We want our own four-axis SCARA robot that stands on a bench in a cleanroom and does assembly and packing. The buyers are contract manufacturers who run their robots in three shifts and repair them themselves, so motors and wearing parts must be replaceable on site with hand tools. I expect 1,500 a year. The arm without its controller should cost us no more than about 6,000 euros to build.

It has to reach 800 mm and carry 20 kg there, work inward to 250 mm, and cover 120° to either side at full reach. Lift stroke is at least 350 mm at 2 m/s, and the tool must be able to press with 250 N. At full stretch it should swing 20 kg through 90° in 0.7 s. Some trays are awkward: up to 1 kg m² about the tool axis, turned half round in 0.8 s. Repeatability ±0.03 mm. It's for ISO class 4 rooms, and there's a vacuum line at every bench. If power fails, the load must not drop, and when the robot is stopped an operator must be able to lower the tool by hand. People will grab the machine, so any fixed part that they can hold must take 250 N.

The benches exist: four M12 bolts on a 200 mm square, with two 8 mm dowels midway along two opposite sides. Two fitters put it there by lifting aid, rated for 55 kg. The grippers clamp on the last 25 mm of a 25 mm round shaft, and near the tool they need a 15-pin and a 9-pin D-sub, a network socket, and two 8 mm and two 6 mm air lines at 6 bar. Another team supplies the controller, which stands beside the bench and has four 200 V servo drives plus 24 V and 5 V.

## Design

**What the brief asks of each joint**

- Tilt at the shoulder: to reach 2 m/s and stop within 390 mm, a 20 kg load speeds up at 10.3 m/s² and pulls down with 401 N. 401 × 0.8 = 321 N m, and the arms add about 123, so 444 N m.
- Tilt at the elbow: 401 × 0.45 = 180 N m, about 228 with the arm.
- Swing: 90° in 0.7 s needs 12.8 rad/s². Load, arms and rotor come to roughly 23 kg m², so 295 N m.
- Tray: half a turn in 0.8 s needs 19.6 rad/s², so about 20 N m.
- Lift: load and shaft weigh about 212 N; pressing needs 250 N.

**1. Links of 350 and 450 mm**

Equal links of 400 would also reach 800. But the second arm holds the tool shaft, an idler, two motors and the elbow drive in a row. The 450 link leaves 60 mm between the idler wheel and the roll motor's mount, where the 56 mm boards stand; a 400 link would take 50 of that. With ±152° at the elbow, the tool comes in to 216.5 mm.

**2. Arm joints without backlash**

A planetary gearbox with one arc minute of play moves the tool by 0.23 mm at 800 mm, far over ±0.03. I use size 32 strain wave units, whose own cross roller bearings take the tilt.

- Shoulder: 750 W, 80:1, 395 N m peak against 295. The bearing allows 580 N m against 444.
- Elbow: 520 W, 50:1, 210 N m peak. Holding the arm straight in the fast swing takes about 145. The bearing allows 313 N m against 228.

At the motors' 5,000 rpm both reducers would run 4% over the catalogue's 4,800 with grease, so the controller limits the joints to 360 and 576°/s. The 0.7 s swing needs only about 3,400 rpm.

The elbow motor stands on its own axis. Moving its 1.5 kg to the shoulder would save 0.19 kg m² and add a belt to maintain. A gyro board on the second arm lets the controller damp vibration.

**3. One shaft that lifts and turns**

A carriage on rails with a separate spindle would put slides and grease where they are hard to enclose. A hollow 25 mm ball screw spline does both motions, is easy to enclose at both ends, and is itself the tool shaft. Its nuts sit in flanged bearings 73 mm apart in height.

- Lift: the lead is 50 mm. Driven one to one, 1.66 N m gives 209 N, less than the weight. A 28 to 50 tooth belt makes it 28 mm a motor turn, or 372 N before losses and 335 rated. The drive reaches 2.3 m/s at 4,930 rpm.
- Roll: 150 W through 18 to 108 and 16 to 56 teeth, 21:1, gives 28 N m peak against 20. In one stage, even at 3 mm pitch, an 18-tooth pinion would need a 378-tooth wheel, 361 mm across.

Both motors have spring-applied brakes. The lift's 3.2 N m holds 718 N, 3.4 times the weight. A button on the arm releases them.

**4. Keeping particles in**

A lip seal can't close on a shaft with ball tracks, so a bellows covers each end. Each is clamped to a ring on a thin ball bearing, so the shaft turns without twisting it. The top of the shaft is turned to 22 mm, under the track roots, so the upper hub closes on plain steel. Foam closes the joints of the rear plate, the bracket lid and the second arm's covers, and a port on the rear plate draws air from the housings.

**5. Cables over the joints**

Running the harness through the joints needs hollow motors and reducers, which cost more. It rises instead through a bracket behind the shoulder and crosses in a 39 mm corrugated conduit. Both conduit ends lie on joint axes, so the harness only twists. The bracket narrows to 24 mm at its front, so the first arm can swing past it to its stop at 134°.

**6. Structure to suit 1,500 a year**

- Base, top plate, bracket and second arm frame are A356 gravity die castings. The volume pays for these dies; the base and the bracket need sand cores for their hollows.
- The first arm is a straight box, so I extrude it in 6063-T6, 160 × 94 mm with 12 mm decks. That costs less than a fifth casting die.
- Covers are moulded ABS with draft on their walls, 3 mm thick over the second arm; only the flat one under the elbow is aluminium sheet.
- Sheet metal parts are laser cut; stamping dies would not pay.

**Making**

- Castings: the seats that must line up are bored in one set-up. The frame's elbow and spline nut seats are cut this way.
- Extrusions: first arm and both motor mounts, sawn and milled.
- Mouldings: end caps, shoulder cover, arm cover, lower cover, bracket lid. The lid is tilted in its mould so that both legs draw.
- Large pulleys: cut from hobbed 6061 pulley bar. The small ones are bought.
- Motor flanges, hubs, rings, collars, and the idler's shaft, spacer and carrier: turned. The nut holder is milled from plate.
- Gaskets and buffers: cut on steel-rule dies.
- Bought: motors with absolute encoders, reducers, ball screw spline, brakes, belts, bearings, bellows, conduit, sockets and fittings.

**Assembly and service**

1. Bolt the shoulder reducer into the top plate, add motor and wave generator from below, and bolt the plate to the base.
2. Bolt on the first arm, through key holes in its top.
3. Build the elbow drive into the frame, and bolt it to the first arm from below.
4. Fit both boards, the spline nut, idler and roll drive, then the screw nut and lift drive. Mounts and idler slide in slots to tension the belts. Plug the harness into the arm's motors; the shaft follows.
5. Fit the duct stand and bracket. Thread cover and conduit over the harness's tail, plug it in, and close the rear plate.
6. Fit the lower cover and the bellows.

Each arm motor comes out with its flange and wave generator while the reducer stays bolted. At the shoulder the 138 mm flange is wider than the 124 mm rear window, so the unit has to be slanted through it, with a few millimetres to spare. If that fails, the bracket has to come off, and then the top plate with both arms on it. The arm cover is threaded over shaft and harness, so a belt change starts with the upper bellows and the conduit. For the roll belt, the shaft and the upper nut's holder come out too. That is the price of a closed cover and of an endless belt round the shaft, and whether buyers can manage it stays open: the nuts need sleeves that keep their balls in while the shaft is out, and if a trial fails, the cover has to be split, and the roll belt moved to where it comes off with the shaft in place.

**Check against the brief**

- Reach 800 mm with 20 kg: met, 350 + 450 mm; both joint bearings are within their limits, at 444 of 580 and 228 of 313 N m.
- Inward to 250 mm: met, 216.5.
- 120° to either side at full reach: met, 132°. With both joints folded toward the same side, the controller must keep the second arm off the bracket.
- Stroke 350 mm at 2 m/s: met, 390 mm and 2.3 m/s; speeding up load and shaft takes 434 N of the drive's 1,000 N peak. Raised, the shaft's tip stands 356 mm above the bench, so with a gripper on it the whole stroke needs work that lies below the bench top, or a riser under the robot, which isn't in the model; the buyer has to say which.
- Press 250 N: met, 335 N rated.
- 90° swing in 0.7 s: the torque suffices, 295 of 395 N m by estimate; settling is to be tested.
- Tray in 0.8 s: met on torque, 20 of 28 N m.
- ±0.03 mm and ISO class 4: to be tested.
- Load held at power loss: met at rest; the stopping distance from full speed is to be tested. Lowering by hand: met while the controller gives 24 V, but the button frees the whole load, so someone must support it. I therefore ask two things of the controller's team: relays, closed when without power, that short both motors' windings whenever the drives are off, so that the load sinks slowly, and a battery that backs up the 24 V in power cuts. Both await that team's answer. How fast the load sinks is to be tested, and a torn belt undoes it.
- 250 N by hand: on the bracket it puts up to about 0.55 kN of shear and as much pull on an M6 screw, which preload and friction hold: at a friction of 0.15 that takes 4.2 kN of preload, and 10 N m gives an M6 about 8. The casting, the lid, the plastic covers, the conduit and the rear plate's fittings are to be tested.
- Bench, shaft and tool connections: met; the foot has the four bolt and two dowel holes, 30 mm of shaft is free against 25, and the arm's panel has both D-subs, the network socket and four air fittings.
- 55 kg: met, 48 kg. Placing it by lifting aid: missed, as the aid has nothing to hold the robot by. A bolt-on lifting bracket above its folded centre of mass, clear of the conduit, and a clamp for the arms, which have no brakes, have to be worked out. With the brakes and stops that are still open below, they may add 7 kg at most.
- Repair on site with hand tools: to be tested, for the shoulder motor as for the belt change. If that motor won't pass, window or flange must change.
- Three shifts: life isn't shown; that of reducers, ball screw, belts, bellows and harness has to be worked out for a typical cycle.
- Controller: the four motors suit its 200 V drives; its team has to confirm 0.6 A at 5 V and 0.7 A at 24 V, which a larger lift brake would raise.
- 6,000 euros: not costed; suppliers' prices have to settle it before release. The extruded arm, outside conduit and laser-cut sheet serve it.

Weak spots:

- Fully lowered, the shaft stands 478 mm out of its nut, and 100 N sideways bends it by about 1.3 mm. The manual must therefore have heavy loads travel raised.
- Holding the load when a belt breaks is missed: the brakes sit on the motors, so any broken belt of the lift or roll drive lets the load fall. They must move onto the two nuts: the lift's then needs 3.2 × 50 / 28 = 5.7 N m for the same hold, and the roll's size and the room for both have to be worked out. The model below has none of what these two lists leave open: the lifting bracket and arm clamp, the brakes on the nuts, and stops for a full-speed crash. These, the suppliers' prices and the answer of the controller's team hold up its release.
- The fast swing and the tray turn run above the rated torque, so they may fill only about a quarter of the cycle.
- Stopping a full-speed crash is missed: the hard stops end only a slow overrun. The shoulder's must take about 490 J, from 23 kg m² at the 375°/s that its motor can reach if the controller's limit fails. From 120° to bare metal at 137° its M10 screw travels only 37 mm, so screw and buffers have to be sized for 13 kN or more. The elbow's and the lift's have to be worked out; longer buffers may cost up to 12° of swing at the shoulder, 5° at the elbow and 40 mm of stroke.
- The bracket may keep small shrink pores, so I'll have a first casting cut open.

design.py (build123d, millimetres) builds the pieces and their assembly, and ends with product, the parts list, where each made piece names the folder of its shop programs. Its other words: bodies: what moves as one, the first standing still; joins: how the copies of a body hold; joints: a tree, each at 0 in the pose drawn; loops: pins that close a linkage; couples: gears, screws, belts and cables; cables: drawn only; order: each copy with the way it comes from, and how far; show: about six seconds of the product at work; stands: false if it is held, hung or bolted down; mounted: what a wall, door or bench holds; slings: cloth or cord fast to two bodies; yearly: how many are made in a year; spec: the ratings, loads, sizes and flows of such a product; drives: what moves each axis; tools: tool points with their payload; unit: two parts of one bought reducer or screw. Part 1 of 5:

FILE: design.py
"""Four-axis SCARA robot, 800 mm reach, 20 kg, cleanroom version."""

import functools
import math

from build123d import *


# ---------------------------------------------------------------- axes
L1, L2 = 350, 450
J1_RANGE, J2_RANGE, J4_RANGE, STROKE = 132, 152, 360, 390
OVER_UP, OVER_DOWN = 3.2, 1.8  # shaft travel past the stroke, to the stops
J1_RATIO, J2_RATIO = 80, 50
LEAD, STARTS = 50, 2  # of the ball screw, whose tracks lie 25 apart

# ---------------------------------------------------------------- screws (ISO 261, ISO 273 medium)
PITCH = {3: 0.5, 4: 0.7, 5: 0.8, 6: 1.0, 8: 1.25, 10: 1.5}
TAP_DRILL = {3: 2.5, 4: 3.3, 5: 4.2, 6: 5.0, 8: 6.8, 10: 8.5}
CLEAR = {3: 3.4, 4: 4.5, 5: 5.5, 6: 6.6, 8: 9.0, 10: 11.0}
CAP_HEAD = {3: 5.5, 4: 7, 5: 8.5, 6: 10, 8: 13, 10: 16}
COUNTERBORE = {3: 6, 4: 8, 5: 9, 6: 11}
HEX_KEY = {3: 2.5, 4: 3, 5: 4, 6: 5, 8: 6, 10: 8}
DRILL_POINT, DRILL_PAST = 140, 3  # tap drills run three pitches past the thread
THREAD_DEPTH = {3: 6, 4: 10, 5: 12, 6: 15, 8: 17}  # of blind threads
LEAD_IN, COUNTERSINK = 0.5, 2.24  # ISO 10642 heads are 2.24 d across
REGISTER_PLAY, PILOT_PLAY, SLIP_PLAY, BOND_PLAY, PRESS = 0.15, 0.05, 0.02, 0.04, 0.01  # on the diameter
CLINCH_HOLE, INSERT_HOLE = 5.4, 4  # of an M4 clinch nut and an M3 heat-set insert
FINE = 1.5  # pitch of gland, lamp and conduit threads


def circle_of(count, across, start=0):
    turns = [math.radians(start + 360 * k / count) for k in range(count)]
    return [(across / 2 * math.cos(t), across / 2 * math.sin(t)) for t in turns]


def both_sides(*spots):
    return [(x, side * y) for x, y in spots for side in (-1, 1)]


def corners(x, y, about=0):
    return both_sides((about - x, y), (about + x, y))


# ---------------------------------------------------------------- base (origin: shoulder axis on the table)
FOOT_FRONT, FOOT_REAR, FOOT_HALF, FOOT_H, FOOT_CUT = -120, 141, 115, 21, 10
TABLE_BOLTS, TABLE_HOLE, TABLE_SPOT, TABLE_SPOT_Z = corners(100, 100), 16, 26, 18  # M12 bolts on a 200 square, their washers on spot faces
TABLE_DOWELS, TABLE_DOWEL = both_sides((0, 100)), 8
COLUMN_FRONT, COLUMN_REAR, COLUMN_HALF, COLUMN_CUT, COLUMN_H = -100, 138, 85, 42, 359
BASE_WALL, BASE_FLOOR, BASE_DECK, BASE_BOSS = 9, 20, 10, (18, 26)
SOLE_RELIEF, SOLE_RIM, SOLE_RIB, SOLE_PAD, DOWEL_PAD = 10, 10, 8, 32, 20
BASE_DRAFT = 1.5  # on the foot's top and sides
BASE_WINDOW = (124, 36, 236)  # width, sill, lintel
HARNESS_HOLE, HARNESS_Z, GROMMET = 44, 322, (50, 39, 2)  # the grommet's lips, bore and lip thickness
TOP_H, HUB_D = 19, 150
CORNER_BREAK = 1  # on the top plate's upright edges
TOP_SCREWS, TOP_NOTCH, TOP_NOTCH_DEPTH = both_sides((-90, 31), (-35, 76), (46, 76), (123, 76)), 15, 9
STOP_NOTCH = (90, 34, 77)  # middle, length, floor; the stop screw would meet the floor at 137 degrees, before the arm meets the bracket
ZERO_MARK = (7, 1.2)  # length and depth of the vee in each side of the top plate
J1_BUFFER = (22, TOP_H, 4.5)
J1_STOP_R = 124.5
J1_STOP_TURNS = (0, -15, 15, -30, 30)  # the stop screw's hole, and spare ones that narrow the range

GASKET_T, GASKET_W, PAD_H = 1.5, 9, 1  # the foam is squeezed to the height of the pads under the screws
PLATE_T, PLATE_HALF, PLATE_Z, PLATE_PAD = 2, 84, (22, COLUMN_H + TOP_H), 12
PLATE_SCREWS = [(side * 78, z) for z in (40, 127, 250, 334) for side in (-1, 1)]
POWER_GLAND, SIGNAL_GLAND, EXHAUST = (-32, 150), (-32, 186), (0, 59)
INLET_AT, INLET_WINDOW, GLAND_PLATE, GLAND_PLATE_SCREWS = (-32, 167), (42, 70), (58, 94), corners(24, 40)
SOCKET_PLATE, SOCKET_PLATE_DEPTH, SOCKET_PLATE_SCREWS = (48, 94), 50, both_sides((0, 40))
ROBOT_SOCKETS = {"Power": (POWER_GLAND, 35, 10), "Signal": (SIGNAL_GLAND, 35, 8)}  # place, and the plug's nose
LEAD_PORTS = {"Power": (4, 8.5), "Signal": (6, 5.6)}  # in each socket's back, one for each lead: count and pitch
LEAD_PLUGS, LEAD_PLUG_H = {"Power": (6.5, 6), "Signal": (4, 4), "User": (10, 5)}, 8  # slim, to pass the conduit
BASE_AIR_8, BASE_AIR_6 = [(-24, 48), (-46, 48)], [(24, 71), (46, 71)]
BASE_DSUB_15, BASE_DSUB_9, BASE_LAN, BASE_EARTH = (28, 130), (28, 160), (28, 195), (4, 207)

# ---------------------------------------------------------------- cable bracket (same origin as the base)
BRACKET_TOP, BRACKET_BACK, BRACKET_HALF, BRACKET_WALL = 637, 188.5, 31, 4.5
BRACKET_SLOPE, BRACKET_CREST, BRACKET_BEND = 30, 28, 55
BRACKET_FRONT = [(-26, 630), (-26, 586), (-8, 567), (10, 567), (COLUMN_REAR, 509)]
BRACKET_PAD = (24, 66, 16, 2.5)  # on the sloping underside: from and to along it, width, rise
BRACKET_NOSE, BRACKET_FLANK = 12, 0.37  # half width at the front, and its growth toward the back
BRACKET_HEEL, BRACKET_TOE, BRACKET_SOLE, BRACKET_FLANGE = (BRACKET_BACK, 339), (146, 287), 272, 6
BRACKET_FLARE = [(393, 12, 31), (374, 22, 36), (356, 44, 44), (BRACKET_SOLE, 32, 32)]  # height, half width at front and back
BRACKET_CAP, BRACKET_CAP_H, BRACKET_DRAFT = 33, 10, 1.5
BRACKET_BOLTS, BOLT_WAY = both_sides((351, 16), (279, 20)), 12  # height, y
LID_T, LID_START, LID_END, LID_SCREW_S, LID_SCREW_Z = 2.5, 2, 338, 8, 355
# Under the lid a ledge narrows the channel's back to a straight window. Places are measured down the back from the crest
BACK_LEDGE, BACK_WINDOW_HALF, BACK_WINDOW, BACK_LAND_END = 7, 20.5, (22, 360), 374
LID_BARS, LID_BAR = (112, 182, 270), (12, 8)  # cross bars for the lid's flush screws: places; width and depth
LID_GASKET, LID_GASKET_W, LID_GASKET_T, LID_GASKET_CORNER = (15, 384), 5, 4, 1  # its ends, width, thickness and corners
LID_GROOVE, LID_GROOVE_PLAY = 2.8, 0.5  # the lid seats on rim and bars, and squeezes the foam to the groove's depth
BLANK_T, BLANK_SIZE, BLANK_HOLE = 1.5, (56, 60), 24
BLANK_SCREWS = corners(22, 22)
CONDUIT_D, CONDUIT_ROOT, CONDUIT_BORE, CONDUIT_PITCH, ARCH_Z = 39, 35, 30, 5, 796
FITTING_THREAD, FITTING_H, FITTING_D, FITTING_SEAT = 36, 49, 57, 24
BUNDLE_R, TIE_AXIS, SADDLE_FLOOR, BRACKET_TIE_Z = 13.8, 20, 1.5, 372  # the harness is tied at both ends of its twisting length
BRACKET_EARTH = (15.5, 370)  # y, height

# ---------------------------------------------------------------- strain wave units, size 32 (origin: output face)
# Shoulder: hat type SHG-32. Its cross roller bearing allows 580 N m of tilt; arms and 20 kg ask 280 at rest and 410 while lifting.
HAT_D, HAT_H, HAT_BORE, HAT_RING, HAT_SCREWS = 142, 27, 114, 118, circle_of(12, 132)
SPLINE_D, SPLINE_H, SPLINE_SEAT, SPLINE_RING, SPLINE_SCREWS = 110, 14, 42, 86, circle_of(16, 100, 11.25)
CUP_D, CUP_STEP, CUP_FLOOR, CUP_BORE, CUP_SINK = 143.5, 29, 11, 82, 5.5  # the top plate's cup, in which it stands
# Elbow: cup type CSG-32. Its bearing allows 313 N m, and is asked 210.
OUTPUT_D, OUTPUT_SEAT, OUTPUT_SCREWS = 80, 3, circle_of(8, 55, 22.5)
REDUCER_BODY, REDUCER_D, REDUCER_SEAT, REDUCER_FLANGE, REDUCER_SPIGOT = 113, 138, 45, 12, 90
REDUCER_SCREWS = circle_of(12, 125)
# A motor comes out with its flange and wave generator, and leaves the reducer bolted in its seat.
FLANGE_SCREWS = {1: REDUCER_SCREWS[1::2], 2: [REDUCER_SCREWS[k] for k in (1, 5, 7, 11)]}
SEAT_SCREWS = [spot for spot in REDUCER_SCREWS if spot not in FLANGE_SCREWS[2]]
FLANGE_SEAT, MOTOR_FLANGE_H, SPIGOT_H, SCREW_SINK = {1: SPLINE_SEAT + CUP_FLOOR, 2: REDUCER_SEAT + REDUCER_FLANGE}, {1: 17, 2: 22}, 4, 6.5
MOTOR_FACE = {axis: FLANGE_SEAT[axis] + MOTOR_FLANGE_H[axis] for axis in (1, 2)}
CAM_FACE, CAM_H, CAM_HUB = {1: 30, 2: 45}, 12, 22  # of the wave generators
OUTPUT_RING, CORD, GROOVE = 34, 2, (2.8, 1.5)  # O-ring bore and cord, groove width and depth
MOTOR_CORD, MOTOR_GROOVE = 1.5, (2.1, 1.15)  # the same round the motors' pilots
RETAINER_D, RETAINER_T, RETAINER_SCREWS = 38, 3, circle_of(3, 28, 60)
OUTPUT_WASHER = (76, 3)

# Servo motors: square, flange thickness, body, encoder, pilot, bolt circle, screw, shaft, its length, rotor, its length
MOTORS = {
    1: (80, 10, 92, 25, 70, 90, 5, 19, 35, 46, 50),
    2: (60, 7, 88, 24, 50, 70, 5, 14, 30, 34, 52),
    3: (60, 7, 88, 24, 50, 70, 5, 14, 50, 34, 52),
    4: (40, 6, 78, 22, 30, 46, 4, 8, 55, 22, 46),
}
KEYS, FLATS = {1: (6, 2.5), 2: (5, 2)}, {3: 6, 4: 3.5}  # DIN 6885 key width and stand; flats from the axis

# ---------------------------------------------------------------- first arm (origin: shoulder axis, underside)
ARM_Z, ARM_W, ARM_H, ARM_END, ARM_EDGE = 380, 160, 94, 81, 3
ARM_DECK, ARM_SIDE, ARM_MIDDLE, ARM_WEB, ARM_ACCESS, KEY_WAY = 12, 6, 84, 6, 80, 11
CAP_H, CAP_WALL, CAP_FLOOR, CAP_SCREWS = 11, 2.5, 3.5, corners(72, 39)
SHOULDER_COVER, SHOULDER_LAND, SHOULDER_SCREWS, DOME = (162, 148, 3.5), 1.2, corners(73, 64), (128, 4.5)
ELBOW_COVER, ELBOW_RECESS, ELBOW_SCREWS = (104, 3), 105, circle_of(4, 92, 45)
J2_STOPS = both_sides((-221, 22.2))

# ---------------------------------------------------------------- second arm (origin: elbow axis, underside of the frame)
ARM2_Z = 485
NOSE_R, TAIL_R, TAIL_AT, FLANK_R = 61, 75, (10, 8), 5000
COVER_WALL, COVER_EDGE, COVER_STEP, COVER_TOP, COVER_CHAMFER = 3, 2, 85, 259, 9
SKIRT_IN, LEDGE_IN, LEDGE_RISE, COVER_DRAFT = 3.2, 8.2, 4, 3
ROOF_R, ROOF_NOSE, ROOF_KNEE = 2000, (-477, 132), (-114, COVER_TOP)
NOSE_ROWS, NOSE_SPREAD = [(80, 55), (102, 50), (124, 41), (146, 27), (168, 9)], 34  # height, radius
NECK_D, NECK_TOP, CUFF_H = 47, 175, 12
NECK_WALL, NECK_LEAD_IN = 2, 1  # the stop collar passes with 1.9 all round
PODIUM_AT, PODIUM_SLOPE, PODIUM_SIZE = (-350, 203), 12, (150, 76)
PANEL_SIZE, PANEL_WINDOW, PANEL_SCREWS = (120, 68), (98, 58), corners(54, 28)
PANEL_MIDDLE = 66
ARM_DSUB_15, ARM_DSUB_9, ARM_LAN, BUTTON, ARM_EARTH = (-39, 0), (-22, -11), (34, 16), (-6, -17), (6, 0)
ARM_AIR_8, ARM_AIR_6 = [(14, -18), (36, -18)], [(-20, 18), (2, 18)]
COVER_SCREWS, RECESS_FLOOR, RECESS_D = both_sides((-394, 54), (33, 66)), 89, (16, 28)
TOP_COVER_SCREWS, LAMP_X, LAMP_THREAD, LAMP_COLLAR = both_sides((-69, 24), (41, 24)), -50, 22, 15
REAR_SCREW_Z, COVER_PAD = 95, 8
FILLET, CREASE_FILLET, CUFF_FILLET = 1.5, 3, 0.8  # in the covers' hollow corners, behind the arm cover's creases, and under the cuff

FRAME_IN, FRAME_WALL, FRAME_FLOOR, RIM, LUG, FRAME_DRAFT = 4.5, 6, 7, 70, 83, 2
BOSS_D, KEEL_DROP, KEEL_HALF, KEEL_END, KEEL_RAMP, KEEL_TOE = 146, 9, 25, -256, (-241, -220), 2
FIN_START, FIN_PITCH, FIN_GAP, FIN_DEPTH, FIN_COUNT = -213, 7, 3.5, 5.5, 10
J2_BUFFER, J2_BUFFER_X = (18, KEEL_DROP, 5), -126.5
J2_OUTPUT = ARM_Z + ARM_H - OUTPUT_SEAT - ARM2_Z
J2_SEAT, J2_FACE, REDUCER_ROOM = J2_OUTPUT + REDUCER_SEAT, J2_OUTPUT + MOTOR_FACE[2], 140
RIBS, RIB_H, RIB_T, BOSS_WEB = (-163, -230), 26, 6, -42
VENTS, VENT_D = both_sides((-400, 22)), 20  # the lower bellows breathes 7 litres a second through them
NUT_SEAT, SEAT_STOCK, POST_Y, POST_RISE = 10, 1.5, 58, 2
SKIRT_SEAL = (50, 62, 2.2)  # foam tape round the frame: its edges and thickness; the tapers of frame and cover squeeze it to 1.55

LOWER_WALL, LOWER_FLANGE, LOWER_TIER, LOWER_KEEL, LOWER_NECK, LOWER_NECK_D = 2.5, 4, 15, 29, 44, 58
LOWER_OUTLINE = [(-38, 21), (-17, 42), (15, 42), (138, 26)]  # from the shaft
LOWER_SCREWS, LOWER_THREAD = both_sides((-2, 50), (120, 37)), 7.2
LOWER_REBATE, LOWER_GASKET = 1, (0.7, -3.5)  # out from the outline: the rebate in the flange, and its gasket's edges

# Ball screw spline 2550 and its belt drives
SHAFT_D, SHAFT_BORE, SHAFT_TIP, SHAFT_TOP, PLAIN_END = 25, 18, 356.3, 1119, 55
SHAFT_SPIGOT = 22  # the top end lies under the roots of all ball tracks, so that the hub closes on plain steel
NUT_D, NUT_FLANGE, NUT_FLANGE_T, NUT_RING, NUT_HUB, NUT_FACE = 66, 86, 7, 18, 52, 20
NUT_SCREWS, SPLINE_NUT_END, SCREW_NUT_END = circle_of(6, 75, 30), 51, 38
ROLL_SCREWS, LIFT_SCREWS = circle_of(4, 43, 45), circle_of(4, 38, 45)
HOLDER_T, HOLDER_REAR, HOLDER_SINK, HOLDER_GAP = LUG - RIM, -387, 5.5, 3
DOWEL, DOWEL_DEPTH, DOWEL_SLIDE = 4, 8.5, 1
HOLDER_SCREWS, HOLDER_DOWELS = both_sides((-426, 48.5), (-404, 49)), both_sides((-415, 49))
IDLER_X, J4_MOTOR_X, J3_MOTOR_X = -350, -200, -113
# Pulleys: belt pitch, teeth, lower face, width
ROLL_PULLEY, IDLER_PINION = (5, 56, 24, 27), (5, 16, 24, 27)
IDLER_PULLEY, J4_PULLEY = (3, 108, 52.5, 17), (3, 18, 52, 18)
LIFT_PULLEY, J3_PULLEY, LIFT_TOP = (5, 50, 96.5, 14), (5, 28, 96.5, 14), 115
# Grooves for HTD 5M and 3M belts (ISO 13050 type H): tips under the pitch line, depth, root radius, flare of the flanks, tip radius
TOOTH = {5: (0.57, 2.15, 1.55, 6, 0.5), 3: (0.38, 1.28, 0.93, 6, 0.3)}
BELT_BACK, WIDE_BELT, LIFT_BELT, J4_BELT, GUIDE_T = {5: 1.75, 3: 1.2}, 25, 12, 15, 1.5
PULLEY_FLANGE, PULLEY_FLANGE_SCREWS, PULLEY_FLANGE_SINK = (93, NUT_HUB + 1, 2), circle_of(4, 64), 4  # under the roll and the lift pulley: outside, bore, thickness
BELT_ROOM, BELT_ROOM_Z = 4, 20  # the frame is milled clear of the roll belt and its flange: so far from the pulleys' tips, from this height up
J4_GUIDE, J4_HUB_H, J4_BEARING = (21, 1), 14.5, (17, 30, 7)  # the J4 motor pulley's flanges and hub, and the bearing 6903 on that hub
J4_SHOULDER, J4_FLOAT = 27, 0.5  # the bore under that bearing, and the gap in which its outer ring floats; the motor's shaft locates the pulley
J3_HUB, J3_HUB_H, J3_GUIDE = 28, 10.5, 48
CARRIER_D, CARRIER_BORE, CARRIER_FLANGE, CARRIER_T, CARRIER_Z, CARRIER_SCREWS = 40, 28, 72, 6, (-7, 21), [(0, -29), (0, 29), (29, 0)]
IDLER_D, IDLER_SEAT, IDLER_BEARING, IDLER_GUIDE, SLIDE = 15, 12, (32, 9), 108, 4
IDLER_HEAD, IDLER_RELIEF, IDLER_FLOAT = (19, 2.5), (14.6, 1.5), 0.2  # the shaft's head and its grinding relief; the lower outer ring stands off its shoulder
IDLER_WASHER = (20, 5.3, 3)  # outside, bore, thickness; thick and hardened, as it bridges the shaft's end to clamp the pulleys
NUT_SPOT, CARRIER_SPOT = NUT_FLANGE + 2, CARRIER_FLANGE + SLIDE + 2
# Motor mounts: length, half width; from the frame's posts up: the motor's face, the brake's seat; the belt's window: half width, sill, lintel
MOUNTS = {3: (80, 46, 51, 14, (38, 23, 43)), 4: (72, 27, 9, -34, (22, -19, 2))}
MOUNT_FOOT, MOUNT_HALF, MOUNT_LEG, BRAKE_REGISTER = 5, POST_Y + 7.5, 6, 3
GUARD_ENDS, GUARD_HALF, GUARD_H, GUARD_T, GUARD_GAP, GUARD_NOTCH = (-178, 40), 43, 41, 1.5, 4, 25  # from the J4 motor's axis and its mount's feet
GUARD_SCREWS, GUARD_TAB = corners(30, POST_Y), 12  # the guard's own, in four tabs that leave the tension screws free
LEAD_TIE, LEAD_TIE_Z = (12, 4, 4.8, 1.2), 25  # room for the leads along and out from the guard's wall; the tie's width and thickness
J3_POSTS, J4_POSTS = corners(28, POST_Y), corners(16, POST_Y)
BRAKES = {3: (75, 66, 26, 20), 4: (44, 36, 16, 12)}  # body, bolt circle, hub, square
BRAKE_H, BRAKE_DISC, BRAKE_HUB = 20, (9, 13), (7, 14, 21)
BOARD_X, BOARD_Y, BOARD_Z, BOARD_SIZE, BOARD_T = -267, 28, 15, (56, 48), 1.6
BOARD_SCREWS, BOARD_HOLE, BOARD_CORNER = corners(24, 20), 3.2, 2
LEG_Y, LEG_W, LEG_T, LEG_FOOT, LEG_LIP = 44, 44, 2, 16, 16
LEG_FEET, LEG_TOPS, LEG_TIE_Z, LEG_EARTH_Z = corners(14.5, 54), corners(14, 32), 237, 198
DUCT_T, DUCT_TOP, DUCT_OUTLINE = 4, COVER_TOP - COVER_WALL - PAD_H, [(-78, LEG_Y), (30, LEG_Y), (49, 28)]
DUCT_GASKET_WINDOW = [(-68, 14), (-10, 33), (33, 33)]
TAB_T, TAB_W, TAB_NOTCH, TAB_FEET = 4, 16, 20, [(41, 0), (51, 0)]  # legs and tab are bent round their own thickness

# Bellows
BELLOWS_D, BELLOWS_ROOT, FOLDS, SKIN, BAND_T, BAND_SQUEEZE = 90, 47, 35, 0.6, 0.6, 0.15
UPPER_FOLDS, LOWER_FOLDS = (ARM2_Z + NECK_TOP, 1095), (403.5, ARM2_Z - LOWER_NECK)
COLLAR_D, COLLAR_H, COLLAR_BUFFER = 39, 12, 2
RING_D, RING_BORE, RING_LAND, RING_BEARING = 44, 35, 1.5, (30, 37, 4)  # bearing 6706, bonded into both seats
RING_GROOVE = (5, 3, 0.5)  # under the band: from the ring's face, width, depth
UPPER_HUB, LOWER_HUB, HUB_STEP = 12, 5, 0.5
HUB_SEAT = HUB_STEP + RING_BEARING[2] + 1
COLLAR_SCREW = (15.5, 3.5)  # from the axis, and the head's seat from the slit; class 12.9 at 2 N m, on a degreased shaft
COLLAR_TOP = ARM2_Z + LIFT_TOP + STROKE + OVER_DOWN + COLLAR_BUFFER + COLLAR_H
BACK_RING = (23.9, 2.15, 2)  # DIN 471 25 x 2 behind the upper collar: groove, its width, the ring's thickness

cached = functools.cache
UP, DOWN = (Align.CENTER, Align.CENTER, Align.MIN), (Align.CENTER, Align.CENTER, Align.MAX)
FLIP = Rot(180, 0, 0)


# ================================================================ shapes that many pieces share
def slope(degrees):
    return math.tan(math.radians(degrees))


def turned(*profile):
    """A body of revolution about z through (radius, height) corners."""
    with BuildPart() as body:
        with BuildSketch(Plane.XZ):
            Polygon(*profile, align=None)
        revolve(axis=Axis.Z)
    return body.part


def tube(outer, inner, low, high):
    return turned((inner / 2, low), (outer / 2, low), (outer / 2, high), (inner / 2, high))


def drill_depth(size, depth):
    return depth + DRILL_PAST * PITCH[size]


@cached
def tapped_hole(size, depth=None):
    """A blind thread into -z, with the tap drill's run-out and point."""
    depth = depth or THREAD_DEPTH[size]
    core, end = TAP_DRILL[size] / 2, drill_depth(size, depth)
    return turned((0, 0), (size / 2, 0), (size / 2, -depth), (core, -depth), (core, -end), (0, -end - core / slope(DRILL_POINT / 2)))


def seat(across, depth):
    """A bore into -z with a lead-in."""
    r = across / 2
    return turned((0, 0), (r + LEAD_IN, 0), (r, -LEAD_IN), (r, -depth), (0, -depth))


def ring_groove(bore, cord=CORD, groove=GROOVE):
    """The face groove of an O-ring, into -z."""
    middle = bore + cord
    return tube(middle + groove[0], middle - groove[0], -groove[1], 0)


def sealed_seat(across, depth, groove):
    """A bore into -z for a spigot, with the room of an O-ring at its mouth."""
    r, (width, step) = across / 2, groove
    return turned((0, 0), (r + width, 0), (r + width, -step), (r + LEAD_IN, -step), (r, -step - LEAD_IN), (r, -depth), (0, -depth))


def at_height(spots, z):
    return [(x, y, z) for x, y in spots]


def outline(points, rounds=()):
    """A polygon; rounds gives (corner, radius) pairs."""
    with BuildSketch() as sketch:
        Polygon(*points, align=None)
        for corner, radius in rounds:
            fillet(sketch.vertices().sort_by_distance((*corner, 0))[0], radius)
    return sketch.sketch


def whole(half):
    """The corners of an outline that is symmetric about x, from those of its +y half."""
    return [(x, -y) for x, y in half if y] + list(reversed(half))


def rounded(points, radius):
    return outline(points, [(p, radius) for p in points])


def slab(length, width, radius):
    with BuildSketch() as sketch:
        RectangleRounded(length, width, radius)
    return sketch.sketch


def round_flat(across):
    with BuildSketch() as sketch:
        Circle(across / 2)
    return sketch.sketch


def flat_piece(flat, thickness):
    with BuildPart() as plate:
        extrude(flat, amount=thickness, dir=(0, 0, 1))
    return plate.part


def lofted(*sections, ruled=True):
    with BuildPart() as body:
        loft(sections, ruled=ruled)
    return body.part


def sharp_edges(body, hollow, low=-math.inf, high=math.inf):
    """A body's hollow corners, or else its ridges, of 15 degrees and more, whose middles lie between two heights."""
    normals = {}
    for face in body.faces():
        for edge in face.edges().filter_by(lambda edge: low < edge.center().Z < high and edge.length > 0.01):
            normals.setdefault(edge, []).append(face.normal_at(edge @ 0.5))
    turns = {edge: pair[0].cross(pair[1]).dot(edge % 0.5) for edge, pair in normals.items() if len(pair) == 2}
    return [edge for edge, turn in turns.items() if (-turn if hollow else turn) > math.sin(math.radians(15))]


def hull(r1, r2, centres):
    """Two circles, at the origin and at x = centres, with their common tangents."""
    lean = math.asin((r1 - r2) / centres)
    s, c = math.sin(lean), math.cos(lean)
    with BuildSketch() as sketch:
        with BuildLine():
            ThreePointArc((r1 * s, r1 * c), (-r1, 0), (r1 * s, -r1 * c))
            Line((r1 * s, -r1 * c), (centres + r2 * s, -r2 * c))
            ThreePointArc((centres + r2 * s, -r2 * c), (centres + r2, 0), (centres + r2 * s, r2 * c))
            Line((centres + r2 * s, r2 * c), (r1 * s, r1 * c))
        make_face()
    return sketch.sketch


# ================================================================ base
REAR = Plane((COLUMN_REAR, 0, 0), x_dir=(0, 1, 0), z_dir=(1, 0, 0))  # the rear face: y across, z up
TOP_Z = COLUMN_H + TOP_H
J1_OUTPUT = ARM_Z + OUTPUT_SEAT
CUP_ZERO = J1_OUTPUT - COLUMN_H  # the reducer's output face, above the top plate's underside
HUB_H = FLANGE_SEAT[1] - CUP_ZERO
FOOT_FALL = 2  # the most that the foot's top falls away from the column


def column_half(inset=0.0, rear=COLUMN_REAR):
    cut = COLUMN_CUT - inset * (2 - math.sqrt(2))
    front, half = COLUMN_FRONT + inset, COLUMN_HALF - inset
    return [(front, half - cut), (front + cut, half), (rear, half)]


def sole_relief(stock):
    """Four pockets under the foot: they leave a rim, two diagonal ribs, and pads at the bolts, the dowels and the middle."""
    hub, pad, rib = SOLE_PAD / 2, TABLE_BOLTS[-1][0] - SOLE_PAD / 2, SOLE_RIB / math.sqrt(2)
    fan, side, dowel = [(hub + rib, hub), (pad + rib, pad)], FOOT_HALF - SOLE_RIM, TABLE_DOWELS[-1][1] - DOWEL_PAD / 2
    ends = {0: [(FOOT_REAR - SOLE_RIM, pad)], 180: [(-FOOT_FRONT - SOLE_RIM, pad)], **dict.fromkeys((90, 270), [(side, pad), (side, DOWEL_PAD / 2), (dowel, DOWEL_PAD / 2)])}
    with BuildPart() as relief:
        for turn, end in ends.items():
            extrude(Pos(0, 0, SOLE_RELIEF) * Rot(0, 0, turn) * rounded(whole(fan + end), 5), amount=SOLE_RELIEF + stock, dir=(0, 0, -1), taper=-3)
    return relief.part


def base_outside(stock=0.0):
    """Column and foot; stock lies on the sole and the top."""
    front, corner, rear = column_half()
    foot = whole([(FOOT_FRONT, FOOT_HALF - FOOT_CUT), (FOOT_FRONT + FOOT_CUT, FOOT_HALF), (FOOT_REAR - FOOT_CUT, FOOT_HALF), (FOOT_REAR, FOOT_HALF - FOOT_CUT)])
    with BuildPart() as base:
        extrude(Plane.XY.offset(FOOT_H) * outline(foot), amount=FOOT_H + stock, dir=(0, 0, -1), taper=BASE_DRAFT)
        with BuildPart(mode=Mode.SUBTRACT):
            with Locations((0, 0, FOOT_H)):
                Box(4 * FOOT_REAR, 4 * FOOT_HALF, FOOT_FALL, align=DOWN)
            add(lofted(*[Plane.XY.offset(FOOT_H - fall) * outline(whole([(corner[0] - out, COLUMN_HALF + out), (FOOT_REAR + out, COLUMN_HALF + out)])) for fall in (0, FOOT_FALL) for out in [fall / slope(BASE_DRAFT)]]), mode=Mode.SUBTRACT)
        extrude(outline(whole([front, corner, rear]), [(p, 3) for p in both_sides(front, corner)]), amount=COLUMN_H + stock, dir=(0, 0, 1))
        with Locations(REAR):
            with Locations(PLATE_SCREWS):
                Cone(PLATE_PAD / 2 + 0.3, PLATE_PAD / 2, PAD_H, align=UP)
        add(sole_relief(stock), mode=Mode.SUBTRACT)
    return base.part


def base_room(reach=10.0):
    """What the sand core leaves: the room, the rear window and the harness hole, reach past the rear face."""
    wide, sill, lintel = BASE_WINDOW
    across, depth = BASE_BOSS
    with BuildPart() as room:
        extrude(Plane.XY.offset(BASE_FLOOR) * rounded(whole(column_half(BASE_WALL, COLUMN_REAR - BASE_WALL)), 9), amount=COLUMN_H - BASE_DECK - BASE_FLOOR, dir=(0, 0, 1))
        fillet(room.edges().group_by(Axis.Z)[0] + room.edges().group_by(Axis.Z)[-1], 5)
        with Locations(at_height(TOP_SCREWS, COLUMN_H)):
            add(turned((0, 0), (across / 2, 0), (across / 2, 3 - depth), (across / 2 - 3, -depth), (0, -depth)), mode=Mode.SUBTRACT)
        with BuildSketch(REAR.offset(-BASE_WALL - 3)):
            with Locations((0, (sill + lintel) / 2)):
                RectangleRounded(wide, lintel - sill, 12)
            with Locations((0, HARNESS_Z)):
                Circle(GROMMET[0] / 2 + 1)
        extrude(amount=BASE_WALL + 3 + reach)
    return room.part


def make_base():
    with BuildPart() as base:
        add(base_outside())
        add(base_room(), mode=Mode.SUBTRACT)
        with Locations((0, 0, COLUMN_H)):
            add(seat(HUB_D, BASE_BOSS[1]), mode=Mode.SUBTRACT)
        with Locations(at_height(TOP_SCREWS, COLUMN_H)):
            add(tapped_hole(8), mode=Mode.SUBTRACT)
        with Locations(TABLE_BOLTS):
            Hole(TABLE_HOLE / 2, FOOT_H + 2)
        with Locations(at_height(TABLE_BOLTS, TABLE_SPOT_Z)):
            Cylinder(TABLE_SPOT / 2, FOOT_H, align=UP, mode=Mode.SUBTRACT)
        with Locations(TABLE_DOWELS):
            Hole(TABLE_DOWEL / 2, FOOT_H + 2)
        with Locations([REAR * Pos(y, z, PAD_H) for y, z in PLATE_SCREWS]):
            add(tapped_hole(4), mode=Mode.SUBTRACT)
        with Locations([REAR * Pos(y, z) for z, y in BRACKET_BOLTS]):
            add(tapped_hole(6), mode=Mode.SUBTRACT)
    return base.part


def top_plate_outline():
    middle, length, floor = STOP_NOTCH
    front, corner, rear = column_half()
    notch = [(middle - length / 2, COLUMN_HALF), (middle - length / 2, floor), (middle + length / 2, floor), (middle + length / 2, COLUMN_HALF)]
    return outline(whole([front, corner, *notch, (rear[0] - 1, rear[1])]), [(p, 5.5) for p in both_sides(*notch[1:3])] + [(p, 3) for p in both_sides(front, corner)]
                   + [(p, CORNER_BREAK) for p in both_sides(notch[0], notch[3], rear)])


def notch_places():
    """Each top plate screw with the way in which its notch opens."""
    return [(x, y, 180 if abs(y) < COLUMN_HALF - COLUMN_CUT else math.copysign(90, y)) for x, y in TOP_SCREWS]


def zero_mark():
    """A vee that runs in from an edge along -y."""
    length, depth = ZERO_MARK
    with BuildPart() as mark:
        extrude(Plane.XZ * outline([(0, -depth), (depth, 0), (-depth, 0)]), amount=length, dir=(0, -1, 0))
        with Locations((0, -length)):
            Cone(0, depth, depth, align=DOWN)
    return mark.part


def make_top_plate():
    """Origin: the axis, on the face that lies on the base. The reducer stands in the hub, and the motor hangs under it."""
    r = (HUB_D - REGISTER_PLAY) / 2
    with BuildPart() as plate:
        extrude(top_plate_outline(), amount=TOP_H, dir=(0, 0, 1))
        add(turned((0, 0), (r, 0), (r, LEAD_IN - HUB_H), (r - LEAD_IN, -HUB_H), (0, -HUB_H)))
        with Locations((0, 0, CUP_ZERO - CUP_STEP)):
            Cylinder(CUP_D / 2, CUP_STEP, align=UP, mode=Mode.SUBTRACT)
            add(seat(SPLINE_D, SPLINE_SEAT - CUP_STEP), mode=Mode.SUBTRACT)
        with Locations((0, 0, CUP_ZERO - SPLINE_SEAT)):
            add(ring_groove(SPLINE_RING, MOTOR_CORD, MOTOR_GROOVE), mode=Mode.SUBTRACT)
        with Locations(Pos(0, 0, -HUB_H) * FLIP):
            add(sealed_seat(CUP_BORE, CUP_FLOOR, MOTOR_GROOVE), mode=Mode.SUBTRACT)
            with Locations(SPLINE_SCREWS):
                CounterBoreHole(CLEAR[5] / 2, COUNTERBORE[5] / 2, CUP_SINK, CUP_FLOOR)
            with Locations(FLANGE_SCREWS[1]):
                add(tapped_hole(6), mode=Mode.SUBTRACT)
        with BuildSketch(Plane.XY.offset(TOP_H)):
            with Locations([Pos(x, y) * Rot(0, 0, way) * Pos(TOP_NOTCH / 2, 0) for x, y, way in notch_places()]):
                SlotCenterToCenter(TOP_NOTCH, TOP_NOTCH)
        extrude(amount=-TOP_NOTCH_DEPTH, mode=Mode.SUBTRACT)
        with Locations(TOP_SCREWS):
            Hole(CLEAR[8] / 2)
        with Locations([Rot(0, 0, turn) * Pos(0, COLUMN_HALF, TOP_H) for turn in (0, 180)]):
            add(zero_mark(), mode=Mode.SUBTRACT)
    return plate.part


def buffer_flat(size):
    return slab(*size[:2], 1)


def make_j1_buffer():
    return flat_piece(buffer_flat(J1_BUFFER), J1_BUFFER[2])


DSUB = {9: (30.8, 25, 20), 15: (39.2, 33.3, 28.3)}  # IEC 60807: flange, screw spacing, cut-out
LAN_HOLE, AIR_HOLE, BUTTON_HOLE = (15, 17), {6: 12, 8: 14, 12: 20}, 10


def socket_holes(dsub_15, dsub_9, lan, air_8, air_6, turn=0):
    """The cut-outs of the user's sockets and air fittings."""
    with BuildSketch() as holes:
        for pins, spot in ((15, dsub_15), (9, dsub_9)):
            with Locations(Pos(*spot) * Rot(0, 0, turn)):
                RectangleRounded(DSUB[pins][2] - 1.5, 11, 2)
                with Locations((-DSUB[pins][1] / 2, 0), (DSUB[pins][1] / 2, 0)):
                    Circle(1.6)
        with Locations(lan):
            RectangleRounded(*LAN_HOLE, 0.5)
        for size, spots in ((8, air_8), (6, air_6)):
            with Locations(spots):
                Circle(AIR_HOLE[size] / 2 + 0.15)
    return holes.sketch


def rear_outline():
    """The connector plate, with the bay for the bracket's foot."""
    (waist, _, wide), (sole, _, narrow) = BRACKET_FLARE[2:]
    bay = [(wide + 2, PLATE_Z[1]), (wide + 2, waist), (narrow + 2, sole - 2)]
    half = [(PLATE_HALF, PLATE_Z[0]), (PLATE_HALF, PLATE_Z[1]), *bay]
    return rounded(half + [(-y, z) for y, z in reversed(half)], 3)


def at_inlet(spots):
    return [(INLET_AT[0] + y, INLET_AT[1] + z) for y, z in spots]


def connector_plate_flat():
    with BuildSketch() as flat:
        add(rear_outline())
        add(socket_holes(BASE_DSUB_15, BASE_DSUB_9, BASE_LAN, BASE_AIR_8, BASE_AIR_6), mode=Mode.SUBTRACT)
        with Locations(INLET_AT):
            RectangleRounded(*INLET_WINDOW, 8, mode=Mode.SUBTRACT)
        for spots, across in ((PLATE_SCREWS + at_inlet(SOCKET_PLATE_SCREWS) + [BASE_EARTH], CLEAR[4]), (at_inlet(GLAND_PLATE_SCREWS), CLINCH_HOLE), ([EXHAUST], AIR_HOLE[12] + 0.3)):
            with Locations(spots):
                Circle(across / 2, mode=Mode.SUBTRACT)
    return flat.sketch


def make_connector_plate():
    with BuildPart() as plate:
        extrude(connector_plate_flat(), amount=PLATE_T, dir=(0, 0, 1))
    return plate.part


def gland_plate_flat():
    """It comes away with the two robot cables, whose plugs pass the window behind it."""
    with BuildSketch() as flat:
        RectangleRounded(*GLAND_PLATE, 4)
        for spots, across in ((GLAND_PLATE_SCREWS, CLEAR[4]), (SOCKET_PLATE_SCREWS, 9), *(([(0, z - INLET_AT[1])], size + 0.3) for (_, z), size in ((POWER_GLAND, 25), (SIGNAL_GLAND, 20)))):
            with Locations(spots):
                Circle(across / 2, mode=Mode.SUBTRACT)
    return flat.sketch


def make_gland_plate():
    return flat_piece(gland_plate_flat(), PLATE_T)


def socket_plate_flat():
    """Behind the glands; it holds the sockets of the two robot cables."""
    with BuildSketch() as flat:
        RectangleRounded(*SOCKET_PLATE, 4)
        for (_, z), length, width in ROBOT_SOCKETS.values():
            with Locations((0, z - INLET_AT[1])):
                RectangleRounded(length + 0.3, width + 0.3, 0.5, mode=Mode.SUBTRACT)
        with Locations(SOCKET_PLATE_SCREWS):
            Circle(CLEAR[4] / 2, mode=Mode.SUBTRACT)
    return flat.sketch


def make_socket_plate():
    return flat_piece(socket_plate_flat(), PLATE_T)


def gasket_flat():
    wide, sill, lintel = BASE_WINDOW
    with BuildSketch() as flat:
        with Locations((0, (sill + lintel) / 2)):
            RectangleRounded(wide + 2 * GASKET_W, lintel - sill + 2 * GASKET_W, 12 + GASKET_W)
            RectangleRounded(wide, lintel - sill, 12, mode=Mode.SUBTRACT)
    return flat.sketch


def make_gasket():
    with BuildPart() as gasket:
        extrude(gasket_flat(), amount=GASKET_T, dir=(0, 0, 1))
    return gasket.part


# ================================================================ cable bracket
BACK_CORNER = (BRACKET_BACK, BRACKET_TOP - (BRACKET_BACK - BRACKET_CREST) * slope(BRACKET_SLOPE))
BACK_SLOPE = Pos(BRACKET_CREST, 0, BRACKET_TOP) * Rot(0, BRACKET_SLOPE, 0)  # x runs down the slope
BACK_UPRIGHT = Pos(BRACKET_BACK, 0, 0) * Rot(0, 90, 0)  # x runs down
HEEL_TURN = 180 - math.degrees(math.atan2(BRACKET_HEEL[1] - BRACKET_TOE[1], BRACKET_HEEL[0] - BRACKET_TOE[0]))
HEEL_FACE = Pos((BRACKET_HEEL[0] + BRACKET_TOE[0]) / 2, 0, (BRACKET_HEEL[1] + BRACKET_TOE[1]) / 2) * Rot(0, HEEL_TURN, 0) * Pos(-2, 0)
LID_SCREWS = [BACK_SLOPE * Pos(LID_SCREW_S, 0), BACK_UPRIGHT * Pos(-LID_SCREW_Z, 0)]
FAR = 260  # beyond the bracket's back


def back_line(out=0.0):
    """Corners of the bracket's back, moved out by so much: at the crest's height, and at the bend."""
    turn = math.radians(BRACKET_SLOPE)
    return (BRACKET_CREST + out / math.sin(turn), BRACKET_TOP), (BRACKET_BACK + out, BACK_CORNER[1] + out * math.tan(math.pi / 4 - turn / 2))


BEND_TURN = 90 - BRACKET_SLOPE
BEND_START = math.dist(BACK_CORNER, (BRACKET_CREST, BRACKET_TOP)) - BRACKET_BEND * slope(BEND_TURN / 2)
BEND_END = BEND_START + BRACKET_BEND * math.radians(BEND_TURN)


def on_back(s):
    """The place on the bracket's back so far down from the crest; x runs on down, z points out."""
    bent = min(max(s, BEND_START), BEND_END)
    return BACK_SLOPE * Pos(BEND_START, 0, -BRACKET_BEND) * Rot(0, math.degrees((bent - BEND_START) / BRACKET_BEND), 0) * Pos(s - bent, 0, BRACKET_BEND)


def back_strip(start, end, half, low, high):
    """A strip that follows the back round its bend, from low to high above it."""
    def edge(out):
        first, last = ((on_back(s) * Pos(0, 0, out)).position for s in (start, end))
        return [(first.X, first.Z), back_line(out)[1], (last.X, last.Z)]

    with BuildPart() as strip:
        extrude(Plane.XZ * outline(edge(high) + edge(low)[::-1], [(back_line(out)[1], BRACKET_BEND + out) for out in (low, high)]), amount=half, both=True)
    return strip.part


LID_BAR_SCREWS = [on_back(s) for s in LID_BARS]
LID_GASKET_HALF = BRACKET_HALF - BRACKET_WALL - LID_GROOVE_PLAY


def bracket_flanks(inset=0.0):
    """The body that gives the bracket its width: two wedges that open toward the back, and the flared foot."""
    (x0, z0), (x1, z1) = BRACKET_FRONT[-2:]
    side, shift = BRACKET_HALF - inset, inset * math.hypot(1, BRACKET_FLANK)
    full = (side + shift - BRACKET_NOSE) / BRACKET_FLANK
    wedge = whole([(-8, BRACKET_NOSE - shift - 8 * BRACKET_FLANK), (full, side), (110, side)])
    lean = Plane((x0, 0, z0), x_dir=(z0 - z1, 0, x1 - x0), z_dir=(x1 - x0, 0, z1 - z0))
    flare = [Plane.XY.offset(z) * outline(whole([(x1 - 8, front - shift - (back - front) * 8 / 51), (x1 + 51, back - shift), (x1 + 110, back - shift)])) for z, front, back in BRACKET_FLARE[1:]]
    upright = Pos(x1, 0, BRACKET_FLARE[0][0]) * outline(wedge)
    with BuildPart() as flanks:
        extrude(lean.offset(-110) * outline(wedge), amount=310, dir=lean.z_dir)
        extrude(upright, amount=150, dir=(0, 0, 1))
        add(lofted(upright, *flare))
    return flanks.part


def drafted_across(profile, half, degrees):
    """A side profile, drawn out both ways along y with draft."""
    with BuildPart() as body:
        extrude(Plane.XZ * profile, amount=half, both=True, taper=degrees)
    return body.part


def bracket_pad():
    (x0, z0), (x1, z1) = BRACKET_FRONT[-2:]
    start, end, width, rise = BRACKET_PAD
    side = outline([(start - 1, 1), (start + rise, -rise), (end - rise, -rise), (end + 1, 1)])
    return drafted_across(Pos(x0, z0) * Rot(0, 0, math.degrees(math.atan2(z1 - z0, x1 - x0))) * side, width / 2, BRACKET_DRAFT)


def bracket_outside(stock=0.0):
    """Stock lies on the top face and on the face that is bolted to the base."""
    crest, bend = back_line()
    top, rear = BRACKET_TOP + stock, COLUMN_REAR - stock
    front = [(BRACKET_FRONT[0][0], BRACKET_TOP + 9), *BRACKET_FRONT, (COLUMN_REAR, BRACKET_SOLE), (FAR, BRACKET_SOLE), (FAR, BRACKET_TOP + 9)]
    back = [(-60, top), (crest[0] - stock / slope(BRACKET_SLOPE), top), bend, BRACKET_HEEL, BRACKET_TOE, (COLUMN_REAR + BRACKET_FLANGE, BRACKET_TOE[1]), (COLUMN_REAR + BRACKET_FLANGE, 200), (-60, 200)]
    cap = [(-BRACKET_CAP, BRACKET_CAP - 9), (-BRACKET_CAP + 9, BRACKET_CAP), (BRACKET_CAP + 8, BRACKET_CAP)]
    with BuildPart() as bracket:
        add(drafted_across(outline(front, [(front[2], 8), (front[3], 14), (front[4], 30), (front[5], 35)]), 50, BRACKET_DRAFT))
        add(bracket_flanks(), mode=Mode.INTERSECT)
        add(bracket_pad())
        with BuildPart():
            add(drafted_across(outline([(-BRACKET_CAP, BRACKET_TOP + 9), (-BRACKET_CAP, BRACKET_TOP - BRACKET_CAP_H), (cap[2][0], BRACKET_TOP - BRACKET_CAP_H - 5), (cap[2][0], BRACKET_TOP + 9)]), 40, BRACKET_DRAFT))
            extrude(Plane.XY.offset(BRACKET_TOP) * outline(whole([(-BRACKET_CAP - 1, cap[0][1] - 1), *cap[1:]])), amount=30, both=True, mode=Mode.INTERSECT)
        with BuildPart():
            add(drafted_across(outline([(rear - 2, BRACKET_SOLE), (rear + 10, BRACKET_SOLE), (rear + 10, COLUMN_H), (rear - 2, COLUMN_H)]), 50, BRACKET_DRAFT))
            add(bracket_flanks(), mode=Mode.INTERSECT)
            with Locations((rear, 0, COLUMN_H)):
                Box(20, 120, 200, align=(Align.MAX, Align.CENTER, Align.CENTER), mode=Mode.SUBTRACT)
        extrude(Plane.XZ * outline(back, [(bend, BRACKET_BEND)]), amount=60, both=True, mode=Mode.INTERSECT)
    return bracket.part


def bracket_room():
    """What the sand core leaves: the channel, the window in its back between the cross bars, and the groove of the lid's gasket."""
    w, floor = BRACKET_WALL, BRACKET_TOP - BRACKET_CAP_H
    (xa, _), (_, zb), (xc, zc), (xd, zd), (xe, ze) = BRACKET_FRONT
    toe, (start, end), (bar, deep), play = (BRACKET_TOE[0], BRACKET_TOE[1] + 8), LID_GASKET, LID_BAR, LID_GROOVE_PLAY
    head = (on_back(BACK_WINDOW[0]) * Pos(0, 0, -BACK_LEDGE)).position
    side = [(xa + w, floor), (xa + w, zb + 2), (xc + 2, zc + w), (xd + 1, zd + w), (xe + BRACKET_FLANGE, ze + 2), (xe + BRACKET_FLANGE, toe[1] - 2),
            (BRACKET_BACK - BACK_LEDGE, BRACKET_HEEL[1]), back_line(-BACK_LEDGE)[1], (head.X, head.Z), (40, floor - 12), (30, floor)]
    with BuildPart() as room:
        extrude(Plane.XZ * outline(side, [(side[0], 3), (side[1], 5), (side[2], 10), (side[3], 34), (side[4], 40), (side[5], 2), (side[6], 3), (side[7], BRACKET_BEND - BACK_LEDGE), (side[-1], 5)]), amount=60, both=True)
        add(bracket_flanks(w), mode=Mode.INTERSECT)
        add(back_strip(*BACK_WINDOW, BACK_WINDOW_HALF, -BACK_LEDGE, 5))
        for place in LID_BAR_SCREWS:
            extrude(place * (Plane.XZ * slab(bar, 2 * deep, 3)), amount=2 * BRACKET_HALF, both=True, mode=Mode.SUBTRACT)
        with BuildPart():
            add(back_strip(start - play, end + BACK_LEDGE, LID_GASKET_HALF + play, -LID_GROOVE, 5))  # it runs out over the heel
            add(back_strip(BACK_WINDOW[0], BACK_LAND_END, BACK_WINDOW_HALF, -BACK_LEDGE, 6), mode=Mode.SUBTRACT)
    return room.part

def make_cable_bracket():
    with BuildPart() as bracket:
        add(bracket_outside())
        add(bracket_room(), mode=Mode.SUBTRACT)
        with Locations((0, 0, BRACKET_TOP)):
            Hole(FITTING_THREAD / 2, BRACKET_CAP_H + 1)
        with Locations(REAR * Pos(0, HARNESS_Z)):
            Hole(HARNESS_HOLE / 2, BRACKET_FLANGE + 1)
        with Locations([REAR * Pos(y, z) for z, y in BRACKET_BOLTS]):
            Hole(CLEAR[6] / 2, BRACKET_FLANGE + 1)
        with Locations(REAR * Pos(0, BRACKET_TIE_Z)):
            Hole(3 / 2, BRACKET_FLANGE + 1)
        with Locations(REAR * Pos(*BRACKET_EARTH)):
            Hole(4 / 2, BRACKET_FLANGE + 1)
        with Locations([BACK_UPRIGHT * Pos(-z, y) for z, y in BRACKET_BOLTS[:2]]):
            Hole(BOLT_WAY / 2, 8)  # way in for the upper bolts
        with Locations(LID_SCREWS):
            add(tapped_hole(4), mode=Mode.SUBTRACT)
        with Locations(LID_BAR_SCREWS):
            Hole(3 / 2, LID_BAR[1] + 1)
        with Locations(HEEL_FACE):
            Hole(BLANK_HOLE / 2, 8)  # spare cable exit
            with Locations(BLANK_SCREWS):
                add(tapped_hole(3), mode=Mode.SUBTRACT)
    return bracket.part


def make_grommet():
    """Origin: the bracket's bolting face."""
    lip, bore, t = GROMMET
    groove, wall = HARNESS_HOLE / 2, BRACKET_FLANGE
    return turned((bore / 2 + 1, -t), (lip / 2, -t), (lip / 2, 0), (groove, 0), (groove, wall), (lip / 2, wall), (lip / 2, wall + t), (bore / 2 + 1, wall + t), (bore / 2, wall + t - 1), (bore / 2, 1 - t))


def lid_skin(out, reach=20):
    """All that lies inside the lid's face at that distance from the bracket's back, with its two swellings."""
    crest, bend = back_line(out)
    start, end = (crest[0] - reach, crest[1] + reach * slope(BRACKET_SLOPE)), LID_END - reach
    with BuildPart() as skin:
        extrude(Plane.XZ * outline([start, bend, (bend[0], end), (start[0], end)], [(bend, BRACKET_BEND + out)]), amount=BRACKET_HALF + reach, both=True)
        for place in (BACK_SLOPE * Pos(68, 0), BACK_UPRIGHT * Pos(-411, 0)):
            add(lofted(*[place * Pos(0, 0, out + z) * slab(length + out, width + out, r + out / 2) for z, length, width, r in ((-1, 70, 40, 14), (5, 44, 20, 6))]))
    return skin.part


def lid_limits():
    """The lid's outline, drawn along the pull of its mould."""
    pull = Rot(0, 90 - BRACKET_SLOPE, 0)
    ends = [(pull.inverse() * p).position for p in (BACK_SLOPE * Pos(LID_START, 0), BACK_UPRIGHT * Pos(-LID_END, 0))]
    with BuildPart() as limits:
        with BuildSketch(Plane(pull * Pos((ends[0].X + ends[1].X) / 2, 0, min(p.Z for p in ends) - 10))):
            RectangleRounded(ends[1].X - ends[0].X, 2 * BRACKET_HALF + 2, 4)
        extrude(amount=160, taper=0.7)
    return limits.part


def lid_moulding():
    with BuildPart() as lid:
        add(lid_skin(LID_T))
        add(lid_skin(0), mode=Mode.SUBTRACT)
        add(lid_limits(), mode=Mode.INTERSECT)
    return lid.part


def make_bracket_lid():
    with BuildPart() as lid:
        add(lid_moulding())
        with Locations(LID_SCREWS):
            Hole(CLEAR[4] / 2, LID_T + 1)
        with Locations([place * Pos(0, 0, LID_T) for place in LID_BAR_SCREWS]):
            add(countersink(3), mode=Mode.SUBTRACT)
    return lid.part


def make_lid_gasket():
    """A closed frame of foam, as it lies in the bracket's groove before the lid squeezes it."""
    (start, end), w, top = LID_GASKET, LID_GASKET_W, LID_GASKET_T - LID_GROOVE
    with BuildPart() as gasket:
        add(back_strip(start, end, LID_GASKET_HALF, -LID_GROOVE, top))
        add(back_strip(start + w, end - w, LID_GASKET_HALF - w, -LID_GROOVE - 1, top + 1), mode=Mode.SUBTRACT)
        fillet(gasket.edges().filter_by(lambda edge: abs(edge.length - LID_GASKET_T) < 0.01), LID_GASKET_CORNER)
    return gasket.part


def blanking_plate_flat():
    with BuildSketch() as flat:
        RectangleRounded(*BLANK_SIZE, 3)
        with Locations(BLANK_SCREWS):
            Circle(CLEAR[3] / 2, mode=Mode.SUBTRACT)
    return flat.sketch


def make_blanking_plate():
    with BuildPart() as plate:
        extrude(blanking_plate_flat(), amount=BLANK_T)
    return plate.part


# ================================================================ first arm
def arm_section():
    """The extrusion: three chambers between two thick decks."""
    side = (ARM_W - ARM_MIDDLE) / 2 - ARM_WEB - ARM_SIDE
    with BuildSketch() as section:
        RectangleRounded(ARM_W, ARM_H, ARM_EDGE)
        RectangleRounded(ARM_MIDDLE, ARM_H - 2 * ARM_DECK, 3, mode=Mode.SUBTRACT)
        with GridLocations(ARM_W - 2 * ARM_SIDE - side, 0, 2, 1):
            RectangleRounded(side, ARM_H - 2 * ARM_DECK, 3, mode=Mode.SUBTRACT)
    return section.sketch


ARM_ENDS = [Location(Plane((ARM_END, 0, ARM_H / 2), x_dir=(0, 1, 0), z_dir=(1, 0, 0))), Location(Plane((-L1 - ARM_END, 0, ARM_H / 2), x_dir=(0, -1, 0), z_dir=(-1, 0, 0)))]
# The reducers' seats: place, register, O-ring, screws and their size
ARM_SEATS = {1: (FLIP, HAT_D + REGISTER_PLAY, HAT_RING, HAT_SCREWS, 5), 2: (Pos(-L1, 0, ARM_H), OUTPUT_D, OUTPUT_RING, OUTPUT_SCREWS, 10)}
J1_STOPS = [(-J1_STOP_R * math.cos(math.radians(turn)), J1_STOP_R * math.sin(math.radians(turn))) for turn in J1_STOP_TURNS]


def make_first_arm():
    with BuildPart() as arm:
        extrude(ARM_ENDS[1] * arm_section(), amount=-L1 - 2 * ARM_END)
        for place, register, ring, screws, size in ARM_SEATS.values():
            with Locations(place):
                add(seat(register, OUTPUT_SEAT), mode=Mode.SUBTRACT)
                with Locations((0, 0, -OUTPUT_SEAT)):
                    add(ring_groove(ring), mode=Mode.SUBTRACT)
                with Locations(screws):
                    Hole(CLEAR[size] / 2, ARM_DECK + 1)
        with Locations(at_height(HAT_SCREWS, ARM_H)):
            Hole(KEY_WAY / 2, ARM_DECK + 1)
        with Locations((-L1, 0, 0)):
            Hole(ARM_ACCESS / 2, ARM_DECK + 1)
        with Locations(Pos(-L1, 0, 0) * FLIP):
            Hole(ELBOW_RECESS / 2, ELBOW_COVER[1])
            with Locations(ELBOW_SCREWS):
                Hole(3 / 2, ARM_DECK + 1)
        with Locations(at_height(SHOULDER_SCREWS, ARM_H)):
            Hole(4 / 2, ARM_DECK + 1)
        with Locations(at_height(J1_STOPS, 0) + at_height(J2_STOPS, ARM_H)):
            Hole(10 / 2, ARM_DECK + 1)
        with Locations(ARM_ENDS):
            with Locations(CAP_SCREWS):
                add(tapped_hole(4), mode=Mode.SUBTRACT)
    return arm.part


def end_cap_body(inset=0.0):
    """The cap's outside, or with inset the hollow in it."""
    with BuildPart() as cap:
        with BuildSketch():
            RectangleRounded(ARM_W - 2 * inset, ARM_H - 2 * inset, ARM_EDGE + 3 - inset)
        extrude(amount=CAP_H - inset, taper=2)
        fillet(cap.edges().group_by(Axis.Z)[-1], 5 - inset)
        with BuildSketch(Plane.XY.offset(CAP_FLOOR - inset * 2)):
            for x, y in CAP_SCREWS:
                with Locations((x + math.copysign(10, x), y + math.copysign(10, y))):
                    RectangleRounded(29 + 2 * inset, 29 + 2 * inset, 4.5 + inset)
        extrude(amount=CAP_H + inset, taper=-2, mode=Mode.SUBTRACT)
    return cap.part


def moulded_hole(size, depth):
    """A cored clearance hole from z = 0 up, narrowing with its draft."""
    return turned((0, 0), (CLEAR[size] / 2 + depth * slope(1), 0), (CLEAR[size] / 2, depth), (0, depth))


def make_end_cap():
    with BuildPart() as cap:
        add(end_cap_body())
        add(end_cap_body(CAP_WALL), mode=Mode.SUBTRACT)
        with Locations(CAP_SCREWS):
            add(moulded_hole(4, CAP_FLOOR), mode=Mode.SUBTRACT)
    return cap.part


def dome(base):
    across, rise = DOME
    with BuildPart() as body:
        with BuildSketch(Plane.XZ):
            with BuildLine():
                Polyline((0, base + rise), (0, base), (across / 2, base))
                TangentArc((0, base + rise), (across / 2, base), tangent=(1, 0))
            make_face()
        revolve(axis=Axis.Z)
    return body.part


def shoulder_cover_body():
    length, width, thick = SHOULDER_COVER
    with BuildPart() as cover:
        with BuildSketch():
            RectangleRounded(length, width, 10)
        extrude(amount=SHOULDER_LAND)
        extrude(cover.faces().sort_by(Axis.Z)[-1], amount=thick - SHOULDER_LAND, taper=35)
        add(dome(thick))
    return cover.part


def make_shoulder_cover():
    with BuildPart() as cover:
        add(shoulder_cover_body())
        add(dome(0), mode=Mode.SUBTRACT)
        with Locations(SHOULDER_SCREWS):
            add(moulded_hole(4, SHOULDER_COVER[2]), mode=Mode.SUBTRACT)
    return cover.part


def countersink(size):
    """For an ISO 10642 screw, into -z."""
    top = COUNTERSINK * size / 2
    return turned((0, 0), (top, 0), (CLEAR[size] / 2, CLEAR[size] / 2 - top), (CLEAR[size] / 2, -3 * size), (0, -3 * size))


def elbow_cover_flat():
    return round_flat(ELBOW_COVER[0])


def make_elbow_cover():
    with BuildPart() as cover:
        extrude(elbow_cover_flat(), amount=ELBOW_COVER[1])
        with Locations(at_height(ELBOW_SCREWS, ELBOW_COVER[1])):
            add(countersink(3), mode=Mode.SUBTRACT)
    return cover.part
